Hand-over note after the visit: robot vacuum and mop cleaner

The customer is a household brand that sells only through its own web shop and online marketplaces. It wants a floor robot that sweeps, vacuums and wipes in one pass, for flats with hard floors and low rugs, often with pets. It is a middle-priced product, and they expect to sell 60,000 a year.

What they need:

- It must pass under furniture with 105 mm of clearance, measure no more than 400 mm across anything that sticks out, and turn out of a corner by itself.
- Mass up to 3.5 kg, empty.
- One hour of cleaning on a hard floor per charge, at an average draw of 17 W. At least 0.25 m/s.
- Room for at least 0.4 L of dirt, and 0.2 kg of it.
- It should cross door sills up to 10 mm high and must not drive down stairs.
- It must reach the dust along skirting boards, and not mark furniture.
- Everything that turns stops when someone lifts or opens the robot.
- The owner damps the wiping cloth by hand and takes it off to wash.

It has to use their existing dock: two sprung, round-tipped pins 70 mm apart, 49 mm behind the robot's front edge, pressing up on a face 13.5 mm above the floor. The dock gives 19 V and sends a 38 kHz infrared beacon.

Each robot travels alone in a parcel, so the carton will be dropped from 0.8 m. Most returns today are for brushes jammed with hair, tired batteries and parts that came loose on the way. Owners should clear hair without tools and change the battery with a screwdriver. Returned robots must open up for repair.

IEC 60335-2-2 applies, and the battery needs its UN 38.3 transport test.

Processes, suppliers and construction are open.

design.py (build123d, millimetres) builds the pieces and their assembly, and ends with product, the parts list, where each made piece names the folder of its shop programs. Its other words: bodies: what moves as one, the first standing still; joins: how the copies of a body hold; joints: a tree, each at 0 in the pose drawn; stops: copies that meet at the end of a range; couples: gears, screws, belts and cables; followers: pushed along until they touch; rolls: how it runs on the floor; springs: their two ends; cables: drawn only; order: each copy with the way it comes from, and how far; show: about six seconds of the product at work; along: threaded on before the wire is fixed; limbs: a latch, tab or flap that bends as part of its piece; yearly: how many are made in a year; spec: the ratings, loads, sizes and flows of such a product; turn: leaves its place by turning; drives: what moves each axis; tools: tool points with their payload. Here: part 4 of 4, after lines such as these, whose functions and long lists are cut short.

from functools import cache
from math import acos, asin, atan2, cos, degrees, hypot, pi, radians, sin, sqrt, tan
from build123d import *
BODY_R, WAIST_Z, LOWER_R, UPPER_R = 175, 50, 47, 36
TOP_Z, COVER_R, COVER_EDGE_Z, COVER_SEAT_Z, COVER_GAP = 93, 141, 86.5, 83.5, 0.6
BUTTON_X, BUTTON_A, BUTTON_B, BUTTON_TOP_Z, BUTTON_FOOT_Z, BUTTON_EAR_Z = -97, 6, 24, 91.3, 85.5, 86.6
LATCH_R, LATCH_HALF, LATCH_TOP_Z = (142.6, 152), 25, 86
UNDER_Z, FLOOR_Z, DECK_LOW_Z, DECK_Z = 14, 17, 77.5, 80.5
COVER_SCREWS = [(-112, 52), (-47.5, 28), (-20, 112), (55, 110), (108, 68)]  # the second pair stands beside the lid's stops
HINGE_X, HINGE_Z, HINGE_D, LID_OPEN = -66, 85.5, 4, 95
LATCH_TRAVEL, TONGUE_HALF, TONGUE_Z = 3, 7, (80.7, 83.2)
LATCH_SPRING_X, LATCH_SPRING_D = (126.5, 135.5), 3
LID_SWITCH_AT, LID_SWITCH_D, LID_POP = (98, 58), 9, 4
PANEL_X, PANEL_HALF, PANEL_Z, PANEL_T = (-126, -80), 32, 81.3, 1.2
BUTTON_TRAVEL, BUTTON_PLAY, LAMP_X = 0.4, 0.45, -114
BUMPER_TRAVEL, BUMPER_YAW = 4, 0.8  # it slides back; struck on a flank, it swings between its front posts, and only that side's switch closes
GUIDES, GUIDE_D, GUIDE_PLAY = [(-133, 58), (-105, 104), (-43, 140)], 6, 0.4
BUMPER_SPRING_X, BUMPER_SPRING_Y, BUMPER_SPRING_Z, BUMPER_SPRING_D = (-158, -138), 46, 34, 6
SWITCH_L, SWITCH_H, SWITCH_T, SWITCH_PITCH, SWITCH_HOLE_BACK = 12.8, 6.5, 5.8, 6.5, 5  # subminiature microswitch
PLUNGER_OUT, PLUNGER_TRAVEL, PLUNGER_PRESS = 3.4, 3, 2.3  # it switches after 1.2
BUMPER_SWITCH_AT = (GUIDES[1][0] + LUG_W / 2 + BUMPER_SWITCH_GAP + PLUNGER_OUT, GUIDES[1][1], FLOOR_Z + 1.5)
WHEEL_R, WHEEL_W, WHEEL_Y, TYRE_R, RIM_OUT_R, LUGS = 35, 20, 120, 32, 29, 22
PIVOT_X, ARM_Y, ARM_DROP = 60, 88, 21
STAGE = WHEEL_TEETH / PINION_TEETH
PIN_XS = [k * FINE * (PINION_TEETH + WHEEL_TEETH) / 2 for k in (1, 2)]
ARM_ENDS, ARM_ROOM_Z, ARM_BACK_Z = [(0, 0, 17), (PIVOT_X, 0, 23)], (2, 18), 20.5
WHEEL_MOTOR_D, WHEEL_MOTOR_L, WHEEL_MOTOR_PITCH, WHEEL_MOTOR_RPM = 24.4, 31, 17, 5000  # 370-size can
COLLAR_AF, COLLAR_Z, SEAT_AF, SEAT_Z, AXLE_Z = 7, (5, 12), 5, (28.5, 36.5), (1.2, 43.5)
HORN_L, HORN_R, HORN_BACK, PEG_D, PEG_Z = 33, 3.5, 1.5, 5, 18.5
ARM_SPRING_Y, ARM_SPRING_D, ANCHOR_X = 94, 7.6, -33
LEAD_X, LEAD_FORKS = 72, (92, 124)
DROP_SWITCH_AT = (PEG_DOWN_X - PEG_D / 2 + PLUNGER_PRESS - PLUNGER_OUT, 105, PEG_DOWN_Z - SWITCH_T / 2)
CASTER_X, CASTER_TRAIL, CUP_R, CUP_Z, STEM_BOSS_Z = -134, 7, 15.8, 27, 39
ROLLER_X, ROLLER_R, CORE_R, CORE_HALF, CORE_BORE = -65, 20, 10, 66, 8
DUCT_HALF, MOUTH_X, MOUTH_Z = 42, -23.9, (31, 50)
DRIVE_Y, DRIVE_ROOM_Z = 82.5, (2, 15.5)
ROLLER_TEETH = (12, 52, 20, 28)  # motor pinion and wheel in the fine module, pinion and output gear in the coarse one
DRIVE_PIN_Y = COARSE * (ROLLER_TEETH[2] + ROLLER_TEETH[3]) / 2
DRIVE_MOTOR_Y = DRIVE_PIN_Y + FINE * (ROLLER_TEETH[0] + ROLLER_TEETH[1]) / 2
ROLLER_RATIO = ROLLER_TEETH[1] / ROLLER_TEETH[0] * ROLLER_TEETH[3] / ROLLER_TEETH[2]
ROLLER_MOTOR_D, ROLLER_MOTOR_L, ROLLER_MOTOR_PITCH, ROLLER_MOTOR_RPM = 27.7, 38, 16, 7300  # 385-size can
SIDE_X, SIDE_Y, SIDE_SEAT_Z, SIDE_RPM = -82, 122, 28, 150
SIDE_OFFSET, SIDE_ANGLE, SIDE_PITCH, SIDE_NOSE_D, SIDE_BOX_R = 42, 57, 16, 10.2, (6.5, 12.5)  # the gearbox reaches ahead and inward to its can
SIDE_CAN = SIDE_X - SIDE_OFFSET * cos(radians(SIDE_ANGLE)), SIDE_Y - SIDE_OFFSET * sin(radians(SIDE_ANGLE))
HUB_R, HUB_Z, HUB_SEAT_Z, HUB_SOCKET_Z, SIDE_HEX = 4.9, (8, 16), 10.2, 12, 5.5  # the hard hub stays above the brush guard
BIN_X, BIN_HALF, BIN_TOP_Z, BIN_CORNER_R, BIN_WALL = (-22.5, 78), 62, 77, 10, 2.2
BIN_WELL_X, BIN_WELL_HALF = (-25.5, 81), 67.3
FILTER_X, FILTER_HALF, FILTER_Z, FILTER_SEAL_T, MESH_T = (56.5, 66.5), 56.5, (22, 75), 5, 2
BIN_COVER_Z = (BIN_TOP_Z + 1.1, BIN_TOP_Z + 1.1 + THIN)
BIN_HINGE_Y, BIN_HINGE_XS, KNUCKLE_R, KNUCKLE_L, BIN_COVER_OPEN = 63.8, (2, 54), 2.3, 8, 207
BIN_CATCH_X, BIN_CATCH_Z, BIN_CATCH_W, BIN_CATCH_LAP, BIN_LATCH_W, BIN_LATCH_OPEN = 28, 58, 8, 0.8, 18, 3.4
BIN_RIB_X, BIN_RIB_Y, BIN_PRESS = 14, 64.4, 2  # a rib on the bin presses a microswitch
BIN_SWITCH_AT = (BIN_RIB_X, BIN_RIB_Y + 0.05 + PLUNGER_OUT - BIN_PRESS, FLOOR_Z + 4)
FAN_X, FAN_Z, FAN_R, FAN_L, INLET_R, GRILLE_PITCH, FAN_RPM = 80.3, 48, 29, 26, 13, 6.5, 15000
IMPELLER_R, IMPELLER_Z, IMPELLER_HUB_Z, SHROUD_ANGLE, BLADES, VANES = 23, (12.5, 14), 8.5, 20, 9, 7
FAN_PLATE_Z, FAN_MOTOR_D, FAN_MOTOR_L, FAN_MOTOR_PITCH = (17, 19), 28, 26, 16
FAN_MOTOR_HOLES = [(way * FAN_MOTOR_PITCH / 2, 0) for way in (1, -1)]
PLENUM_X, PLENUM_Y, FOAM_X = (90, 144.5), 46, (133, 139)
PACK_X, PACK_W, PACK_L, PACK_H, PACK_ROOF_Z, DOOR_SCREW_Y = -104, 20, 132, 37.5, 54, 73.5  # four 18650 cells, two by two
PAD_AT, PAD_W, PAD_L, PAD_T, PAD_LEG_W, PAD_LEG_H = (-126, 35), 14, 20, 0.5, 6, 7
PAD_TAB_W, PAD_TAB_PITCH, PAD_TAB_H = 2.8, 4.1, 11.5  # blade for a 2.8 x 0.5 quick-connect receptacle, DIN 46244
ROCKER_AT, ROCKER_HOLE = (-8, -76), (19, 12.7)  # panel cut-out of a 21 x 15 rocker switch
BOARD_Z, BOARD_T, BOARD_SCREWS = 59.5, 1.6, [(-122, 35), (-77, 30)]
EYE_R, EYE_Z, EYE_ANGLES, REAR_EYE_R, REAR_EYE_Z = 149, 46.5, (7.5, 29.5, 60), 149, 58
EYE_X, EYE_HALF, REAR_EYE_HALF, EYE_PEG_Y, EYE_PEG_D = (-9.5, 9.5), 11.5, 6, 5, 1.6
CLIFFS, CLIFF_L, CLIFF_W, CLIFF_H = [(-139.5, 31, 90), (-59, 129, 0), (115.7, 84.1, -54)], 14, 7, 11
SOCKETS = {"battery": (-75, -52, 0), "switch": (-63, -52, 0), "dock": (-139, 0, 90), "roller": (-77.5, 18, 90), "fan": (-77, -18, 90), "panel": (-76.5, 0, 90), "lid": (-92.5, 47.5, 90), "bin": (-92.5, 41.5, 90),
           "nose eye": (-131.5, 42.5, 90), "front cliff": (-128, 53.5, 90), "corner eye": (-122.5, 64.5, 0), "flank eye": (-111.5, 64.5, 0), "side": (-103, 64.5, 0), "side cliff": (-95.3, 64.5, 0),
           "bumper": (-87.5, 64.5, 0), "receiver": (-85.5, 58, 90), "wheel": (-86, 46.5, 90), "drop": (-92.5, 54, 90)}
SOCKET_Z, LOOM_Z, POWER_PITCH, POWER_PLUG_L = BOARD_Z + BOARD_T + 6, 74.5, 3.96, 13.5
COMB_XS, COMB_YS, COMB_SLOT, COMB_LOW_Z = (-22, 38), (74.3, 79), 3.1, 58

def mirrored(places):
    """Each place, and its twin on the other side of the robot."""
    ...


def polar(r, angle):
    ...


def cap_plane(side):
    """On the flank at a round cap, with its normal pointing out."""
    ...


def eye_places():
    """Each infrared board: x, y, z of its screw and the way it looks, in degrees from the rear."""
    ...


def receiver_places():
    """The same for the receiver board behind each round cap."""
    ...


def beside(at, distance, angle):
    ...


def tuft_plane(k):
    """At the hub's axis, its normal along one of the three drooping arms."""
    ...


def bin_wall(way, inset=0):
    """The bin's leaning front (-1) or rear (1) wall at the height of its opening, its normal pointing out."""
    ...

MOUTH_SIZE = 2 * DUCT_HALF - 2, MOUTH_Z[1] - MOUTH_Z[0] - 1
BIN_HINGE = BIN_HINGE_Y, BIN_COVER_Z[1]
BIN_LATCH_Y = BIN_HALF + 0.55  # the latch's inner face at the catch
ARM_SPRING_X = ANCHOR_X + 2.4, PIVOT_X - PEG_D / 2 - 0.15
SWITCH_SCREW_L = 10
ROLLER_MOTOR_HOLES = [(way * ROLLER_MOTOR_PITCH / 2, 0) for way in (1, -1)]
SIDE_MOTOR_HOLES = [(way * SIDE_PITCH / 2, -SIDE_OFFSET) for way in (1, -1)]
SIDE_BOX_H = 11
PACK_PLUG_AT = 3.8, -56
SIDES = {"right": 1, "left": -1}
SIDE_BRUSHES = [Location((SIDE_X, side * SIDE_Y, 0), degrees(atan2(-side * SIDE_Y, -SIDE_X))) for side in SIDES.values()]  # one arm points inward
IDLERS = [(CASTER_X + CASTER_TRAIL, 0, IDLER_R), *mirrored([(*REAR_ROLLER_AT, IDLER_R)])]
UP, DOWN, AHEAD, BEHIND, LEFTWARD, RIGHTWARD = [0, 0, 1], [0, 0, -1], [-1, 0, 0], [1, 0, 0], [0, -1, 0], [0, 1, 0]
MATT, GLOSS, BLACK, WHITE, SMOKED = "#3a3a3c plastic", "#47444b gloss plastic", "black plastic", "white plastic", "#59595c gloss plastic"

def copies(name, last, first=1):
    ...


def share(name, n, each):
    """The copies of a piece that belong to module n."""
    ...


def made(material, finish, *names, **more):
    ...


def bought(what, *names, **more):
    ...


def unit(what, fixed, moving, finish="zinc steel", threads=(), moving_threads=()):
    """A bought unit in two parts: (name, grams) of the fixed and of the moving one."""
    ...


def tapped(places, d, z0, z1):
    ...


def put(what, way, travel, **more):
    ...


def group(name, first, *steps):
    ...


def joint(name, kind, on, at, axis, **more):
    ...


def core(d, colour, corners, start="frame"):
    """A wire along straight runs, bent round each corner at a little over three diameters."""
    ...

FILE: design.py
def lead(d, colour, corners, across, spread=0, start="frame"):
    """A wire and its black return, side by side; at their start they part by spread, along across, to reach the terminals."""
    points, across = [Vector(c) for c in corners], Vector(across)
    offsets = [across * max(spread, d) / 2]
    for before, corner, after in zip(points, points[1:], [*points[2:], None]):
        way = (corner - before).normalized() + ((after - corner).normalized() if after else Vector())
        across = (across - way * (across.dot(way) / way.dot(way))).normalized()
        offsets.append(across * (0.6 * d))
    return [core(d, shade, [at + offset * sign for at, offset in zip(points, offsets)], start) for sign, shade in ((1, colour), (-1, "black"))]


def plug(name, side=1, shift=0):
    """The last two corners of a lead: over its socket, and down into it."""
    x, y, angle = SOCKETS[name]
    dx, dy = polar(shift, angle)
    return [(x + dx, side * (y + dy), LOOM_Z), (x + dx, side * (y + dy), SOCKET_Z)]


def through_combs(slot, z, rear=COMB_XS[1] + 10):
    """The corners of a lead that runs forward in the inner (0) or outer (1) slot of the combs."""
    return [(rear, COMB_YS[slot], z), (COMB_XS[0] - 8, COMB_YS[slot], z)]


def on_side(side, *corners):
    return [(x, side * y, z) for x, y, z in corners]

def side_leads(name, side):
    """The leads that each side of the robot has."""
    run = lambda socket, *corners, shift=0: on_side(side, *corners) + plug(socket, side, shift)
    motor_end, (sx, sy, sz), (bx, by, bz) = ARM_Y + ARM_BACK_Z + WHEEL_MOTOR_L + 5, DROP_SWITCH_AT, BUMPER_SWITCH_AT
    inward = lambda at, back: (*beside(at, EYE_X[0] - back, at[3]), at[2] + BOARD_T + 1.5)
    nose, corner, flank_eye, receiver = ([inward(at, 0.5), inward(at, back)] for at, back in zip([*eye_places()[::2], receiver_places()[0]], (7, 4.6, 5, 9)))
    motor_run = [(PIVOT_X - 9.3, motor_end, WHEEL_R + 2), (PIVOT_X - 9.3, 153, WHEEL_R + 2), (PIVOT_X - 9.3, 153, 54), (LEAD_X, 140, 68), *through_combs(1, 68, LEAD_X), (-44, 66, LOOM_Z), (-68, 42.5, LOOM_Z)]
    encoder_run = [(PIVOT_X - 9.3, motor_end, WHEEL_R - 2), (PIVOT_X - 6.5, 156, WHEEL_R - 2), (PIVOT_X - 6.5, 156, 54), (LEAD_X, 140, 64), *through_combs(1, 64, LEAD_X), (-48, 68, LOOM_Z), (-68, 48.5, LOOM_Z)]
    blade, can_top, switch_z = (PAD_AT[0], PAD_AT[1] + (PAD_L - PAD_T) / 2), SIDE_SEAT_Z + SIDE_BOX_H + 22, SWITCH_T / 2
    return [
        *lead(1.3, "red", run("wheel", *motor_run, shift=-4), UP, start=f"{name} arm"),
        core(1.8, "grey", run("wheel", *encoder_run, shift=2), f"{name} arm"),  # four cores to the encoder
        *lead(0.9, "green", run("drop", (sx - SWITCH_H - 3, sy, sz + switch_z), (27, sy, sz + switch_z), (18, sy - 5, LOOM_Z), *through_combs(1, LOOM_Z, 6), (-48, 73, LOOM_Z), (-68, 53.5, LOOM_Z)), RIGHTWARD, 10),
        core(1.8, "grey", run("receiver", *receiver, *through_combs(1, 60.5, 83), (-52, 75, LOOM_Z), (-68, 58, LOOM_Z))),  # four cores, for the receiver board and the rear cliff sensor
        *lead(1, "white", on_side(side, (*CLIFFS[2][:2], FLOOR_Z + CLIFF_H), (*CLIFFS[2][:2], 40), (101, 101, 46), (101, 101, REAR_EYE_Z - 1)), BEHIND),  # it plugs into the receiver board from below
        *lead(1.1, "red", run("side", (*SIDE_CAN, can_top), (*SIDE_CAN, LOOM_Z)), (*polar(1, side * (SIDE_ANGLE + 90)), 0), 16),
        core(1.4, "red" if side > 0 else "black", run("dock", (*blade, UNDER_Z - PAD_T + PAD_TAB_H), (*blade, 43), (-142.5, 38, 53), (-142.5, 38, LOOM_Z), shift=1.25)),
        *lead(0.9, "blue", run("bumper", (bx + SWITCH_H + 3, by, bz + switch_z), (-76, by + 2.5, bz + switch_z), (-76, by + 2.5, 42), (-87, 102, 54), (-87.5, 90, LOOM_Z)), RIGHTWARD, 10),
        *lead(1, "white", run("side cliff", (*CLIFFS[1][:2], FLOOR_Z + CLIFF_H), (*CLIFFS[1][:2], 38), (-74, 112, 43), (-89, 105, 56), (-94, 84, LOOM_Z)), BEHIND),
        *lead(1, "white", run("front cliff", (*CLIFFS[0][:2], FLOOR_Z + CLIFF_H), (*CLIFFS[0][:2], 41), (-138, 56.5, 44), (-138, 56.5, LOOM_Z)), BEHIND),
        *lead(1, "yellow", run("nose eye", *nose, (-129, 50, 51), (-140.5, 48.5, 55), (-140.5, 48.5, LOOM_Z)), UP),
        *lead(1, "yellow", run("corner eye", *corner, (-113.5, 73, 56), (-113.5, 73, LOOM_Z)), UP),
        *lead(1, "yellow", run("flank eye", *flank_eye, (-78, 109, 60), (-100, 102, LOOM_Z), (-111.5, 90, LOOM_Z)), UP),
    ]


WHEEL_SPEED = WHEEL_MOTOR_RPM / STAGE**3 * 6
bodies, joints, couples, stops, springs, followers, joins, arm_steps, leads = {"frame": ["Chassis-1"]}, [], [], [], [], [], [], [], []
for n, (name, side) in enumerate(SIDES.items(), 1):
    arm, wheel, cover, housing = f"{name} arm", f"{name} wheel", f"{name.title()} gear cover-1", f"{name.title()} wheel housing-1"
    inward, outward, y = [0, -side, 0], [0, side, 0], side * WHEEL_Y
    bodies |= {
        arm: [f"Gear case-{n}", cover, f"Wheel motor-{n}", f"Inner bush-{n}", f"Outer bush-{n}", *share("Gear pin", n, 2), *share("Wheel motor screw", n, 2), *share("Gear cover screw", n, 3)],
        wheel: [f"{piece}-{n}" for piece in ("Wheel hub", "Tyre", "Axle", "Axle gear", "Wheel washer", "Wheel nut")],
        f"{name} second gear": [f"Second gear-{n}"], f"{name} first gear": [f"First gear-{n}"], f"{name} wheel rotor": [f"Wheel rotor-{n}", f"Wheel pinion-{n}"],
        f"{name} side brush": [f"Side output-{n}", f"Side brush hub-{n}", f"Side brush arms-{n}", *share("Bristle tuft", n, 3)],
        f"{name} rear roller": [f"Idler wheel-{n + 1}"], f"{name} bumper switch": [f"Switch plunger-{n}"], f"{name} drop switch": [f"Switch plunger-{n + 2}"]}
    joints += [
        joint(arm, "hinge", "frame", (PIVOT_X, y, WHEEL_R), LEFTWARD, range=[0, ARM_DROP], lifted=True, holds_by="load"),
        joint(wheel, "hinge", arm, (0, y, WHEEL_R), LEFTWARD),
        joint(f"{name} second gear", "hinge", arm, (PIVOT_X - PIN_XS[1], y, WHEEL_R), LEFTWARD),
        joint(f"{name} first gear", "hinge", arm, (PIVOT_X - PIN_XS[0], y, WHEEL_R), LEFTWARD),
        joint(f"{name} wheel rotor", "hinge", arm, (PIVOT_X, y, WHEEL_R), LEFTWARD),
        joint(f"{name} side brush", "hinge", "frame", (SIDE_X, side * SIDE_Y, HUB_Z[1]), [0, 0, side]),
        joint(f"{name} rear roller", "hinge", "frame", IDLERS[n], LEFTWARD),
        joint(f"{name} bumper switch", "slide", "frame", mirrored([BUMPER_SWITCH_AT])[n - 1], BEHIND, range=[0, PLUNGER_TRAVEL]),
        joint(f"{name} drop switch", "slide", "frame", mirrored([DROP_SWITCH_AT])[n - 1], AHEAD, range=[0, PLUNGER_TRAVEL])]
    couples += [
        {"follows": f"{name} second gear", "drive": wheel, "ratio": -STAGE, "between": [f"Second gear-{n}", f"Axle gear-{n}"]},
        {"follows": f"{name} first gear", "drive": f"{name} second gear", "ratio": -STAGE, "between": [f"First gear-{n}", f"Second gear-{n}"]},
        {"follows": f"{name} wheel rotor", "drive": f"{name} first gear", "ratio": -STAGE, "between": [f"Wheel pinion-{n}", f"First gear-{n}"]}]
    stops += [{"joint": arm, "at": 0, "between": [f"Gear case-{n}", housing]}, {"joint": arm, "at": ARM_DROP, "between": [cover, housing]}]
    springs += [
        {"copy": f"Arm spring-{n}", "from": ["frame", [ARM_SPRING_X[0], side * ARM_SPRING_Y, WHEEL_R + HORN_L]], "to": [arm, [ARM_SPRING_X[1], side * ARM_SPRING_Y, WHEEL_R + HORN_L]]},
        {"copy": f"Bumper spring-{n}", "from": ["bumper", [BUMPER_SPRING_X[0], side * BUMPER_SPRING_Y, BUMPER_SPRING_Z]], "to": ["frame", [BUMPER_SPRING_X[1], side * BUMPER_SPRING_Y, BUMPER_SPRING_Z]]}]
    followers += [{"joint": f"{name} bumper switch", "between": [f"Switch plunger-{n}", "Bumper-1"], "toward": -1}, {"joint": f"{name} drop switch", "between": [f"Switch plunger-{n + 2}", cover], "toward": -1}]
    joins += [
        *[[f"Side brush arms-{n}", insert, "overmould"] for insert in (f"Side brush hub-{n}", *share("Bristle tuft", n, 3))],
        [f"Side brush hub-{n}", f"Side output-{n}", "snap"],  # its stud laps 0.3, and lets go at a pull of about 12 N
        [f"Wheel hub-{n}", f"Axle-{n}", "press"], [f"Bin hinge pin-{n}", "Bin-1", "press"],
        [f"Outer bush-{n}", f"Gear case-{n}", "press"], [f"Inner bush-{n}", cover, "press"], [f"Wheel pinion-{n}", f"Wheel rotor-{n}", "press"], [f"Tyre-{n}", f"Wheel hub-{n}", "overmould"],
        [f"Charging pad-{n}", "Chassis-1", "stake"],
        [f"Round cap-{n}", "Rear shell-1", "glue"], [f"Idler pin-{n + 1}", f"Roller bracket-{n}", "press"], [f"Hook tape-{n}", "Mop plate-1", "glue"],
        [f"Hook tape-{n}", "Mop cloth-1", "sew"]]
    arm_steps += [
        group(f"{name} rear roller", f"Roller bracket-{n}", put(f"Idler wheel-{n + 1}", DOWN, 20), put(f"Idler pin-{n + 1}", outward, 20)), put(f"@{name} rear roller", DOWN, 25),
        group(f"{name} gear cover", cover, put(f"Inner bush-{n}", outward, 20)),
        group(wheel, f"Wheel hub-{n}", put(f"Tyre-{n}", outward, 25)),
        group(arm, f"Gear case-{n}", put(f"Outer bush-{n}", outward, 20), put(share("Gear pin", n, 2), inward, 22), put([f"Wheel motor-{n}", f"Wheel rotor-{n}"], outward, 40),
              put(share("Wheel motor screw", n, 2), inward, 25), put(f"Wheel pinion-{n}", inward, 20), put(f"First gear-{n}", inward, 20), put(f"Second gear-{n}", inward, 20),
              put(f"Axle-{n}", inward, 45), put(f"Axle gear-{n}", inward, 15), put(f"@{name} gear cover", inward, 22), put(share("Gear cover screw", n, 3), inward, 12),
              put(f"@{wheel}", outward, 30), put(f"Wheel washer-{n}", outward, 15), put(f"Wheel nut-{n}", outward, 15)),
        put(f"@{arm}", UP, 90), put(housing, UP, 60), put([f"Microswitch-{n + 2}", f"Switch plunger-{n + 2}"], UP, 20), put(f"Switch screw-{n + 2}", UP, 20), put(f"Arm spring-{n}", UP, 20)]
    leads += side_leads(name, side)

LID_FREE, BIN_LIFT = {"lid latch": LATCH_TRAVEL}, 80
FLAP_HINGE = MOUTH_SIZE[1] / 2 + 2
RIBBON_Z = PANEL_Z + PANEL_T + 0.8, BOARD_Z + BOARD_T + 0.8
RIBBON_RUN = [(PANEL_X[1] - 1, RIBBON_Z[0]), (PANEL_X[1] + 4, RIBBON_Z[0]), (PANEL_X[1] + 4, LOOM_Z), (-36, LOOM_Z), (-36, RIBBON_Z[1]), (SOCKETS["panel"][0] + 3, RIBBON_Z[1])]  # its loop lets the upper body rise 60
FAN_END = FAN_X + FAN_PLATE_Z[1] + FAN_MOTOR_L
FAN_RUN = [(127, -12, 68), (118, -38, 68), (86.5, -38, 68), (86.5, -62, 68), *on_side(-1, *through_combs(0, 68, 76))]
POWER_Z = BOARD_Z + BOARD_T + 4.5


def power_plug(name, pin, y):
    """The last two corners of a lead into a side-entry socket; pin counts from its middle."""
    x = SOCKETS[name][0] + pin * POWER_PITCH
    return [(x, y, POWER_Z), (x, SOCKETS[name][1] - POWER_PLUG_L, POWER_Z)]


def pack_wire(d, colour, pin):
    """From the pack's socket round a loop, which lets the plug follow the pack out of its door, to the main board."""
    half, z, high, edge = 6.65 + 1.35 * pin, UNDER_Z + PACK_H + 3.5, BOARD_Z - 2.2, -71.3 - 1.4 * pin
    x, y, turn = PACK_X + PACK_PLUG_AT[0] + 2.5 * pin, PACK_PLUG_AT[1] + 3.5, half - 37
    loop = [(x, y, z), (PACK_X + half, y + 10, z), (PACK_X + half, turn, z), (PACK_X - half, turn, z), (PACK_X - half, -46, z), (PACK_X + 2.5 - half, -57, high), (PACK_X + 2.5 - half, edge, high)]
    return core(d, colour, [*loop, (-98, edge, high), (-88, edge - 3, POWER_Z), *power_plug("battery", pin, edge - 3)])


def switch_wire(colour, pin):
    """From a blade of the rocker switch through the front comb to the main board."""
    x, y, z = ROCKER_AT[0] + 7 * pin, -COMB_YS[0], POWER_Z - 4 - 4 * pin
    return core(1.6, colour, [(x, ROCKER_AT[1], UNDER_Z + 17), (x, y, z), (COMB_XS[0] - 10, y, z), (-48, y + 2 * pin, POWER_Z), *power_plug("switch", pin, y + 2 * pin)])


product = {
    "name": "Robot vacuum and mop cleaner",
    "yearly": 60000,
    "pieces": {
        **made("PC-ABS V0", "#2c2c2e plastic", "Chassis"),
        **made("PC-ABS", MATT, "Bumper", "Rear shell", "Upper body"),
        **made("PC-ABS", GLOSS, "Top cover", "Lid"),
        **made("PC", SMOKED, "Window", "Round cap"),
        **made("PC", GLOSS, "Display lens"),
        **made("ABS", "chrome", "Start button"),
        **made("ABS", "#a8a8ac plastic", "Lid latch"),
        **made("PC-ABS", BLACK, "Bumper strip", "Battery door", "Right wheel housing", "Left wheel housing", "Gear case", "Brush housing", "Drive case", "Drive cover",
               "Roller core", "Roller drive end", "Roller idle end", "Fan housing", "Diffuser", "Wheel hub", "Sensor hood"),
        **made("PC-ABS", "#48484a plastic", "Brush guard", "Mop plate"),
        **made("ABS", "clear", "Bin", "Bin cover"),
        **made("PA6", WHITE, "Impeller", "Impeller shroud"),
        **made("PA6-GF30", BLACK, "Lid hinge", "Right gear cover", "Left gear cover"),
        **made("acetal (POM)", WHITE, "Wheel pinion", "Second gear", "Roller pinion", "Roller gear", "Bearing block"),
        **made("acetal (POM)", BLACK, "Idler wheel"),
        **made("PA6", "#e4dcc4 plastic", "First gear", "Axle gear", "Roller cluster"),
        **made("PA6", BLACK, "Caster fork", "Roller bracket", "Side brush hub"),
        **made("TPU", "black rubber", "Tyre", "Side brush arms"),
        **made("TPE", "grey rubber", "Beater blade", "Floor lip"),
        **made("rubber EPDM", "grey rubber", "Check flap"),
        **made("foam", "black foam", "Mouth seal", "Filter seal", "Fan seal", "Bin gasket", "Exhaust foam", "Battery pad"),
        **made("felt", "grey felt", "Felt washer"),
        **made("fabric", "grey fabric", "Mop cloth"),
        **made("cold-heading steel C10C", "zinc steel", "Axle", threads=[{"male": True, "d": 4, "pitch": 0.7, "from": [0, 0, AXLE_Z[1]], "to": [0, 0, SEAT_Z[1] + 0.8]}]),
        **made("cold-heading steel C10C", "zinc steel", "Caster stem"),
        **made("brass C260", "nickel", "Charging pad", set=True),
        **made("stainless steel 304", "stainless steel", "Arm spring", "Bumper spring", "Latch spring"),
        **made("FR4", "green", "Main board", "Control board", "Infrared board", "Receiver board"),
        **unit("DC motor 370, 12 V 3 W 5000 rpm, knurled shaft, with magnet disc and Hall encoder", ("Wheel motor", 56), ("Wheel rotor", 3.5), threads=tapped(mirrored([(0, WHEEL_MOTOR_PITCH / 2)]), 3, 0, 4.5)),
        **unit("DC motor 385, 12 V 6 W 7300 rpm, knurled shaft", ("Roller motor", 78), ("Roller rotor", 1.7), threads=tapped(ROLLER_MOTOR_HOLES, 2.5, 0, 4.5)),
        **unit("brushless motor 12 V 12 W 15000 rpm, knurled shaft, ball bearings, built-in driver and speed signal", ("Fan motor", 64), ("Fan rotor", 2.1), threads=tapped(FAN_MOTOR_HOLES, 2.5, 0, 4.5)),
        **unit("geared DC motor 12 V 1 W 150 rpm, 50:1, hexagonal output with a recessed bore", ("Side motor", 46), ("Side output", 4), threads=tapped(SIDE_MOTOR_HOLES, 3, 0, 6)),
        **unit("subminiature microswitch 12.8 x 5.8 with lever, 30 V 1 A, 0.3 N, 3 mm travel", ("Microswitch", 0.6), ("Switch plunger", 0.05), BLACK),
        **unit("snap-in plunger door switch 30 V 0.1 A, 2 N", ("Lid switch", 1.5), ("Lid plunger", 0.3), BLACK),
        **unit("tactile switch 6 x 6 x 4.3, 12 V 50 mA", ("Tact switch", 0.2), ("Tact actuator", 0.05), BLACK),
        **bought("battery pack LiFePO4 4S1P 18650, 12.8 V 1.6 Ah, with protection board, thermistor and socket", "Battery", grams=195, finish="blue plastic"),
        **bought("infrared cliff sensor module 3.3 V, angled 35 degrees, with lead and plug", "Cliff sensor", grams=2, finish=BLACK, material="PC"),
        **bought("pleated filter E10 in an ABS frame, 113 x 53 x 10", "Filter", grams=16, finish="white paper", material="ABS"),
        **bought("mesh screen in a frame, 117 x 57", "Mesh screen", grams=5, finish="grey plastic", material="PP"),
        **bought("nylon strip brush with T-back", "Bristle strip", grams=4, finish=BLACK, material="PA6", flexible=True),
        **bought("nylon bristle tuft with fused root", "Bristle tuft", grams=0.3, finish=BLACK, material="PA6", flexible=True),
        **bought("self-adhesive hook tape 20 mm", "Hook tape", grams=1, finish="black fabric", material="fabric"),
        **bought("rubber grommet 7 x 11", "Grommet", grams=0.6, finish="black rubber", material="rubber"),
        **bought("sintered bronze bush 6 x 9 x 4", "Inner bush", "Outer bush", finish="bronze", material="sintered bronze"),
        **bought("sintered bronze bush 12 x 16 x 8", "Drive bush", finish="bronze", material="sintered bronze"),
        **bought("sintered bronze bush 4 x 7 x 3", "Stub bush", finish="bronze", material="sintered bronze"),
        **bought("round wire snap ring for a 3 mm stem, wire 0.35", "Grip ring", finish="stainless steel", material="spring steel", flexible=True),
        **bought("SWITCH rocker", "Rocker switch"),
        **bought("ISO2338 2x18", "Gear pin"),
        **bought("steel pin 2 x 16, knurled at one end", "Cluster pin", "Bin hinge pin", grams=0.4, finish="zinc steel", material="steel"),
        **bought("steel pin 3 x 16, knurled at one end", "Idler pin", grams=0.9, finish="zinc steel", material="steel"),
        **bought("ISO7089 M4", "Wheel washer"), **bought("ISO7089 M3", "Anchor washer", "Fan washer"), **bought("ISO10511 M4", "Wheel nut"),
        # The machine screws have a locking patch on their threads
        **bought("ISO7045 M3x6", "Wheel motor screw", "Side motor screw"),
        **bought("ISO7045 M2.5x5", "Roller motor screw", "Fan motor screw"),
        **bought("TAPPING 2.9x8", "Board screw"), **bought("TAPPING 2.9x9.5", "Housing screw", "Tunnel screw", "Body screw"),
        **bought("TAPPING 2.2x6.5", "Gear cover screw", "Anchor screw", "Bracket screw", "Drive cover screw", "Drive screw", "Door screw", "Panel screw", "Receiver screw", "Hinge screw",
                 "Cliff screw", "Fan screw"),
        **bought("TAPPING 2.2x8", "Shell screw", "Cover screw", "Sensor screw"), **bought("TAPPING 2.2x9.5", "Strip screw"),
        **bought("thread-forming pan head screw for plastics 2 x 10", "Switch screw", grams=0.25, finish="zinc steel", material="steel",
                 threads=[{"male": True, "d": 2, "pitch": -0.8, "from": [0, 0, -SWITCH_SCREW_L], "to": [0, 0, 0]}]),
    },
    "bodies": {
        **bodies,
        "bumper": ["Bumper-1", "Window-1", "Bumper strip-1", *copies("Strip screw", 2 * len(GUIDES))],
        "lid": ["Lid-1", "Lid hinge-1", *copies("Hinge screw", 4)], "lid latch": ["Lid latch-1"], "lid switch": ["Lid plunger-1"],
        "start button": ["Start button-1", "Tact actuator-1"],  # the button only rests on the switch's sprung actuator
        "caster": ["Caster fork-1", "Idler pin-1", "Caster stem-1", "Grip ring-1"], "caster wheel": ["Idler wheel-1"],
        "roller": ["Roller core-1", "Roller gear-1", "Roller drive end-1", "Roller idle end-1", *copies("Felt washer", 2), *copies("Bristle strip", 2), *copies("Beater blade", 2)],
        "roller cluster": ["Roller cluster-1"], "roller rotor": ["Roller rotor-1", "Roller pinion-1"],
        "fan": ["Fan rotor-1", "Impeller-1", "Impeller shroud-1"],
        "bin": ["Bin-1", "Filter-1", "Filter seal-1", "Mesh screen-1", "Check flap-1", "Mouth seal-1", "Fan seal-1", *copies("Bin hinge pin", 2)],
        "bin cover": ["Bin cover-1", "Bin gasket-1"], "bin switch": ["Switch plunger-5"],
    },
    "joins": [
        *joins,
        ["Display lens-1", "Top cover-1", "glue"], ["Window-1", "Bumper-1", "weld"], ["Lid switch-1", "Upper body-1", "snap"], ["Tact switch-1", "Control board-1", "solder"],
        ["Rocker switch-1", "Chassis-1", "snap"], ["Idler pin-1", "Caster fork-1", "snap"], ["Caster stem-1", "Caster fork-1", "press"], ["Battery pad-1", "Chassis-1", "glue"],
        ["Cluster pin-1", "Drive case-1", "press"], ["Roller pinion-1", "Roller rotor-1", "press"], ["Roller drive end-1", "Roller core-1", "glue"], ["Roller idle end-1", "Roller core-1", "glue"],
        ["Drive bush-1", "Drive case-1", "press"], ["Stub bush-1", "Drive cover-1", "press"], ["Floor lip-1", "Brush guard-1", "clamp"],
        ["Brush guard-1", "Chassis-1", "snap"], ["Mop plate-1", "Chassis-1", "snap"],  # their ramps lap 0.6, and let go at a pull of about 30 N and 17 N
        ["Bin gasket-1", "Bin cover-1", "glue"], ["Mesh screen-1", "Filter-1", "press"],
        ["Check flap-1", "Bin-1", "glue"], ["Mouth seal-1", "Bin-1", "glue"], ["Fan seal-1", "Bin-1", "glue"], ["Filter seal-1", "Filter-1", "glue"],
        ["Impeller-1", "Fan rotor-1", "press"], ["Impeller shroud-1", "Impeller-1", "weld"], ["Diffuser-1", "Fan housing-1", "weld"],
    ],
    "joints": [
        *joints,
        joint("roller", "hinge", "frame", (ROLLER_X, 0, ROLLER_R), LEFTWARD),
        joint("roller cluster", "hinge", "frame", (ROLLER_X, DRIVE_Y, ROLLER_R + DRIVE_PIN_Y), LEFTWARD),
        joint("roller rotor", "hinge", "frame", (ROLLER_X, DRIVE_Y, ROLLER_R + DRIVE_MOTOR_Y), LEFTWARD),
        joint("fan", "hinge", "frame", (FAN_X + IMPELLER_Z[0], 0, FAN_Z), AHEAD),
        joint("caster", "hinge", "frame", (CASTER_X, 0, CUP_Z), UP),
        joint("caster wheel", "hinge", "caster", IDLERS[0], LEFTWARD),
        joint("bumper", "turn-slide", "frame", (GUIDES[0][0], 0, FLOOR_Z), BEHIND, about=UP, range={"slide": [0, BUMPER_TRAVEL], "turn": [-BUMPER_YAW, BUMPER_YAW]}, after={"bumper.slide": BUMPER_TRAVEL / 2}),
        joint("lid latch", "slide", "frame", (LATCH_R[0], 0, DECK_Z), BEHIND, range=[0, LATCH_TRAVEL]),
        joint("lid", "hinge", "frame", (HINGE_X, 0, HINGE_Z), LEFTWARD, range=[0, LID_OPEN], after=LID_FREE, holds_by=["Lid latch-1", "Lid-1"]),
        joint("lid switch", "slide", "frame", (*LID_SWITCH_AT, DECK_Z), UP, range=[0, LID_POP]),
        joint("start button", "slide", "frame", (BUTTON_X, 0, BUTTON_TOP_Z), DOWN, range=[-BUTTON_PLAY, BUTTON_TRAVEL], holds_by="hand"),
        joint("bin", "slide", "frame", (sum(BIN_X) / 2, 0, FLOOR_Z), UP, range=[0, BIN_LIFT], after={**LID_FREE, "lid": LID_OPEN}, comes_out=True, holds_by="hand"),
        joint("bin cover", "hinge", "bin", (BIN_CATCH_X, *BIN_HINGE), AHEAD, range=[0, BIN_COVER_OPEN], after={**LID_FREE, "lid": LID_OPEN, "bin": BIN_LIFT, "bin latch": BIN_LATCH_OPEN}, holds_by=["bin latch", "Bin-1"]),
        joint("bin switch", "slide", "frame", BIN_SWITCH_AT, RIGHTWARD, range=[-BIN_PRESS, PLUNGER_TRAVEL - BIN_PRESS]),
    ],
    "stops": [
        *stops,
        *[{"joint": "bumper.slide", "at": at, "between": ["Bumper strip-1", "Chassis-1"]} for at in (0, BUMPER_TRAVEL)],
        *[{"joint": "lid latch", "at": at, "between": ["Lid latch-1", "Upper body-1"]} for at in (0, LATCH_TRAVEL)],
        {"joint": "lid", "at": 0, "between": ["Lid-1", "Upper body-1"]}, {"joint": "lid", "at": LID_OPEN, "between": ["Lid hinge-1", "Top cover-1"]},
        {"joint": "start button", "at": -BUTTON_PLAY, "between": ["Start button-1", "Top cover-1"]}, {"joint": "start button", "at": BUTTON_TRAVEL, "between": ["Tact actuator-1", "Tact switch-1"]},
        {"joint": "bin", "at": 0, "between": ["Bin-1", "Chassis-1"]},
        {"joint": "bin cover", "at": 0, "between": ["Bin gasket-1", "Bin-1"]}, {"joint": "bin cover", "at": BIN_COVER_OPEN, "between": ["Bin cover-1", "Bin-1"]},
    ],
    "couples": [
        *couples,
        {"follows": "roller cluster", "drive": "roller", "ratio": -ROLLER_TEETH[3] / ROLLER_TEETH[2], "between": ["Roller cluster-1", "Roller gear-1"]},
        {"follows": "roller rotor", "drive": "roller cluster", "ratio": -ROLLER_TEETH[1] / ROLLER_TEETH[0], "between": ["Roller pinion-1", "Roller cluster-1"]},
    ],
    "followers": [*followers, {"joint": "lid switch", "between": ["Lid plunger-1", "Lid-1"], "toward": 1}, {"joint": "bin switch", "between": ["Switch plunger-5", "Bin-1"], "toward": -1}],
    "springs": [*springs, {"copy": "Latch spring-1", "from": ["lid latch", [LATCH_SPRING_X[0], 0, DECK_Z + 1.55]], "to": ["frame", [LATCH_SPRING_X[1], 0, DECK_Z + 1.55]]}],
    "limbs": [{"name": "check flap", "of": "Check flap-1", "box": [[-DUCT_HALF - 3, -FLAP_HINGE - 1, -1], [DUCT_HALF + 3, FLAP_HINGE, 1]],
               "at": list(bin_wall(-1, BIN_WALL).from_local_coords((0, FLAP_HINGE, -0.5))), "axis": LEFTWARD, "range": [0, 60]},
              {"name": "bin latch", "of": "Bin cover-1", "box": [[BIN_CATCH_X - BIN_LATCH_W, -BIN_WELL_HALF, FLOOR_Z], [BIN_CATCH_X + BIN_LATCH_W, -BIN_HALF, BIN_COVER_Z[0]]],
               "at": [BIN_CATCH_X, -BIN_LATCH_Y - 0.6, BIN_COVER_Z[0]], "axis": AHEAD, "range": [0, BIN_LATCH_OPEN]}],
    "drives": [
        *[{"joint": f"{name} wheel", "by": [f"Wheel motor-{n}", f"Wheel rotor-{n}"], "rated": 0.1, "peak": 0.5, "speed": WHEEL_SPEED} for n, name in enumerate(SIDES, 1)],
        *[{"joint": f"{name} side brush", "by": [f"Side motor-{n}", f"Side output-{n}"], "rated": 0.02, "peak": 0.06, "speed": SIDE_RPM * 6} for n, name in enumerate(SIDES, 1)],
        {"joint": "roller", "by": ["Roller motor-1", "Roller rotor-1"], "rated": 0.035, "peak": 0.15, "speed": ROLLER_MOTOR_RPM / ROLLER_RATIO * 6},
        {"joint": "fan", "by": ["Fan motor-1", "Fan rotor-1"], "rated": 0.006, "peak": 0.012, "speed": FAN_RPM * 6},
    ],
    "tools": [{"on": "Bin-1", "at": [20, 0, 40], "payload_kg": 0.2}],
    "rolls": {"along": AHEAD, "wheels": [["right wheel", "Tyre-1"], ["left wheel", "Tyre-2"], ["caster wheel", "Idler wheel-1"], ["right rear roller", "Idler wheel-2"], ["left rear roller", "Idler wheel-3"]]},
    # Supply rails
    #   12.8 V, 1.3 A on a hard floor, 2.1 A with all drives at their rating, 4.8 A with all stalled: battery -> 5 A fuse -> rocker switch -> motor drivers, on 10 A VH plugs.
    #     A 15 V suppressor takes what the wheel motors give back when the robot is pushed.
    #   19 V from the dock: charging pads -> diode -> charger (0.8 A, then 14.3 V) -> fuse -> battery. It reads the pack's thermistor, and starts on a flat pack without the controller.
    #   3.3 V, 0.3 A from the step-down converter: controller, gyro, encoders, infrared and receiver boards, cliff sensors, control board.
    # Loads and inputs; each has a socket of its own
    #   wheel, each side: motor on a DRV8870 bridge (0.25 A, limited to 0.7 A) and Hall encoder.
    #   roller (0.5 A, 2 A jammed) and side, each side (0.08 A, 0.24 A jammed, resettable fuse): low-side MOSFETs with free-wheel diodes; a shunt senses each jam.
    #   fan: 12.8 V, 0.8 A through a resettable fuse, speed input and speed signal of its own driver.
    #   each side: three infrared boards, the receiver board with the rear cliff sensor on it, two more cliff sensors, bumper switch and drop switch. lid and bin: their switches, which stop all drives.
    #   panel: ribbon to start switch, lamps and remote receiver. The rocker switch cuts the battery from all drives.
    "cables": [
        *leads,
        pack_wire(1.6, "red", -1), pack_wire(0.9, "white", 0), pack_wire(1.6, "black", 1),  # plus, thermistor, minus
        switch_wire("red", -0.5), switch_wire("orange", 0.5),
        *lead(1.3, "red", [(ROLLER_X, DRIVE_Y - ROLLER_MOTOR_L - 3, ROLLER_R + DRIVE_MOTOR_Y), (ROLLER_X - 2, 35, 66), (-77.5, 30, LOOM_Z), *plug("roller")], UP, ROLLER_MOTOR_D - 6),
        *lead(1.3, "red", [(FAN_END + 3, 0, FAN_Z), (130, -6, 62), *FAN_RUN, (-50, -42, LOOM_Z), (-77, -37, LOOM_Z), *plug("fan", 1, -2)], UP, FAN_MOTOR_D - 6),
        *lead(0.9, "blue", [(FAN_END, 0, FAN_Z + 6), (130, -2, 58), *[(x, y, z + 4) for x, y, z in FAN_RUN], (-46, -39, LOOM_Z), (-74, -34.5, LOOM_Z), *plug("fan", 1, 2)], RIGHTWARD),  # speed input and signal
        *lead(0.9, "green", [(*LID_SWITCH_AT, DECK_Z - 14), (*LID_SWITCH_AT, 58), (86, 68, 60), *through_combs(0, 66, 74), (-42, 58, LOOM_Z), (-62, 38.5, LOOM_Z), (-80, 38.5, LOOM_Z), *plug("lid")], RIGHTWARD, 4),
        *lead(0.9, "green", [(BIN_RIB_X, BIN_SWITCH_AT[1] + SWITCH_H + 3, BIN_SWITCH_AT[2] + SWITCH_T / 2), (BIN_RIB_X - 2, 81, BIN_SWITCH_AT[2] + SWITCH_T / 2), (BIN_RIB_X - 2, 81, 45),
                             *through_combs(0, 61, 0), (-40, 54, LOOM_Z), (-60, 35.5, LOOM_Z), (-82, 35.5, LOOM_Z), *plug("bin")], BEHIND, 10),
        *[core(0.3, "white", [(x, strand - 3.5, z) for x, z in RIBBON_RUN]) for strand in range(8)],
    ],
    "order": [
        {"put": ["Chassis-1"]},
        put(copies("Charging pad", 2), DOWN, 15), put("Rocker switch-1", DOWN, 25), put(copies("Cliff sensor", 6), UP, 65), put(copies("Cliff screw", 6), UP, 65),
        *[put([f"Microswitch-{n}", f"Switch plunger-{n}"], UP, 65) for n in (1, 2, 5)], put([*copies("Switch screw", 2), "Switch screw-5"], UP, 65),
        group("caster stem", "Caster stem-1", put("Grip ring-1", UP, 6)),
        group("caster wheel", "Idler wheel-1", put("Idler pin-1", RIGHTWARD, 20)),
        group("caster", "Caster fork-1", put("@caster stem", UP, 12), put("@caster wheel", DOWN, 18)), put("@caster", DOWN, 34),
        *[put([f"Side motor-{n}", f"Side output-{n}"], UP, 75) for n in (1, 2)], put(copies("Side motor screw", 4), DOWN, 25),
        put(copies("Infrared board", 6), UP, 35), put(copies("Sensor hood", 6), UP, 35), put(copies("Sensor screw", 6), UP, 38), put(copies("Receiver board", 2), UP, 25), put(copies("Receiver screw", 2), UP, 28),
        group("drive cover", "Drive cover-1", put("Stub bush-1", LEFTWARD, 8)),
        group("roller drive", "Drive case-1", put("Drive bush-1", RIGHTWARD, 25), put("Cluster pin-1", RIGHTWARD, 20), put(["Roller motor-1", "Roller rotor-1"], LEFTWARD, 20), put(copies("Roller motor screw", 2), RIGHTWARD, 22),
              put("Roller pinion-1", RIGHTWARD, 15), put("Roller gear-1", RIGHTWARD, 26), put("Roller cluster-1", RIGHTWARD, 20), put("@drive cover", RIGHTWARD, 10), put(copies("Drive cover screw", 3), RIGHTWARD, 12)),
        group("roller module", "Brush housing-1", put("@roller drive", RIGHTWARD, 48), put(copies("Drive screw", 2), RIGHTWARD, 25)),
        put("@roller module", UP, 80), put(copies("Tunnel screw", 3), UP, 65),
        *arm_steps,
        put(copies("Bracket screw", 4), DOWN, 22), put(copies("Housing screw", 6), UP, 55), put(copies("Anchor washer", 2), UP, 15), put(copies("Anchor screw", 2), UP, 20),
        group("impeller", "Impeller-1", put("Impeller shroud-1", AHEAD, 12)),
        group("fan", "Diffuser-1", put(["Fan motor-1", "Fan rotor-1"], BEHIND, 25), put(copies("Fan motor screw", 2), AHEAD, 18), put("@impeller", AHEAD, 15), put("Fan housing-1", AHEAD, 30), put(copies("Grommet", 2), UP, 12)),
        put("@fan", UP, 65), put(copies("Fan washer", 2), UP, 30), put(copies("Fan screw", 2), UP, 42), put("Exhaust foam-1", UP, 65), put(copies("Bumper spring", 2), UP, 50),
        put("Main board-1", UP, 25), put(copies("Board screw", 4), UP, 28),
        group("filter", "Filter-1", put("Filter seal-1", BEHIND, 10), put("Mesh screen-1", AHEAD, 8)),
        group("bin cover", "Bin cover-1", put("Bin gasket-1", DOWN, 40)),
        group("bin", "Bin-1", put("Check flap-1", BEHIND, 5, path=[[5, 0, 0], [0, 0, 55]]), put("Mouth seal-1", AHEAD, 10), put("Fan seal-1", BEHIND, 10), put("@filter", UP, 62),
              put("@bin cover", UP, 45), put("Bin hinge pin-1", AHEAD, 18), put("Bin hinge pin-2", BEHIND, 18)),
        put("@bin", UP, 70),
        group("control board", "Control board-1", put(["Tact switch-1", "Tact actuator-1"], UP, 8)),
        group("lid", "Lid-1", put("Lid hinge-1", DOWN, 15), put(copies("Hinge screw", 4), DOWN, 32)),
        group("top cover", "Top cover-1", put("Display lens-1", UP, 10), put("Start button-1", DOWN, 15)),
        group("upper body", "Upper body-1", put(["Lid switch-1", "Lid plunger-1"], UP, 22), put("@control board", UP, 10), put(copies("Panel screw", 4), UP, 14), put("Lid latch-1", UP, 10), put("Latch spring-1", UP, 10),
              put("@lid", UP, 32, aside={"Lid latch-1": [LATCH_TRAVEL, 0, 0]}), put("@top cover", UP, 16), put(copies("Cover screw", 2 * len(COVER_SCREWS)), DOWN, 70)),
        put("@upper body", UP, 70), put(copies("Body screw", 6), DOWN, 76),
        group("rear shell", "Rear shell-1", *[put(f"Round cap-{n}", list(cap_plane(side).z_dir), 12) for n, side in enumerate(SIDES.values(), 1)]),
        put("@rear shell", BEHIND, 150), put(copies("Shell screw", 4), DOWN, 26),
        group("bumper", "Bumper-1", put("Window-1", AHEAD, 130)),
        put("@bumper", AHEAD, 150), put("Bumper strip-1", DOWN, 20), put(copies("Strip screw", 2 * len(GUIDES)), DOWN, 24),
        put("Battery pad-1", DOWN, 56), put("Battery-1", DOWN, 60), put("Battery door-1", DOWN, 18), put(copies("Door screw", 2), DOWN, 22),
        group("roller", "Roller core-1", put(copies("Bristle strip", 2), RIGHTWARD, 160), put(copies("Beater blade", 2), RIGHTWARD, 160), put("Roller drive end-1", RIGHTWARD, 10), put("Roller idle end-1", LEFTWARD, 10),
              put("Felt washer-1", LEFTWARD, 10), put("Felt washer-2", RIGHTWARD, 10), put("Bearing block-1", LEFTWARD, 10)),
        {"put": ["@roller"], "path": [[0, -5.6, 0], [0, 0, -42]]},
        group("brush guard", "Brush guard-1", {"put": ["Floor lip-1"], "path": [[-6, 0, 0], [0, 0, -16]]}), put("@brush guard", DOWN, 26),
        *[step for n, at in enumerate(SIDE_BRUSHES, 1) for step in (
            group(f"side brush {n}", f"Side brush hub-{n}", put(f"Side brush arms-{n}", UP, 16), *[put(t, list(Plane(at * tuft_plane(k).location).z_dir), 14) for k, t in enumerate(share("Bristle tuft", n, 3))]),
            put(f"@side brush {n}", DOWN, 14))],
        group("mop", "Mop plate-1", put(copies("Hook tape", 2), DOWN, 5), put("Mop cloth-1", DOWN, 6)), put("@mop", DOWN, 28),
    ],
    "show": [
        {"move": {"start button": BUTTON_TRAVEL}, "seconds": 0.2}, {"move": {"start button": 0}, "light": True, "seconds": 0.2},
        {"move": {"roll": 400, "roller": 2880, "fan": 7200, "right side brush": 1080, "left side brush": 1080, "check flap": 50}, "seconds": 2, "steady": True},
        {"move": {"bumper.slide": BUMPER_TRAVEL}, "seconds": 0.2}, {"move": {"bumper.slide": BUMPER_TRAVEL / 2, "bumper.turn": BUMPER_YAW}, "seconds": 0.2},
        {"move": {"roll": 250, "bumper.slide": 0, "bumper.turn": 0, "roller": 4320, "fan": 10800, "right side brush": 1440, "left side brush": 1440, "check flap": 0}, "seconds": 1},
        {"move": LID_FREE, "seconds": 0.2}, {"move": {"lid": LID_OPEN}, "seconds": 0.7}, {"move": {"bin": BIN_LIFT}, "seconds": 0.6},
        {"move": {"bin latch": BIN_LATCH_OPEN}, "seconds": 0.2}, {"move": {"bin cover": 110}, "seconds": 0.6}, {"move": {"bin cover": 0}, "seconds": 0.4},
        {"move": {"bin latch": 0}, "seconds": 0.1}, {"move": {"bin": 0}, "seconds": 0.5},
    ],
    "spec": {"size": [2 * BODY_R, None, TOP_Z], "grams": 3000, "volts": 12.8, "watts": 17, "run_hours": 1,
             "flows": [{"of": "air", "in": [ROLLER_X + ROLLER_R, 0, MOUTH_Z[0] + 4], "out": [sum(BIN_X) / 2, 0, FAN_Z], "open": {"check flap": 60}, "bore": 8},
                       {"of": "air", "in": [FILTER_X[1] + 4, 0, FAN_Z], "out": [FOAM_X[0] - 3, 25, FAN_Z], "bore": 3}]},
}
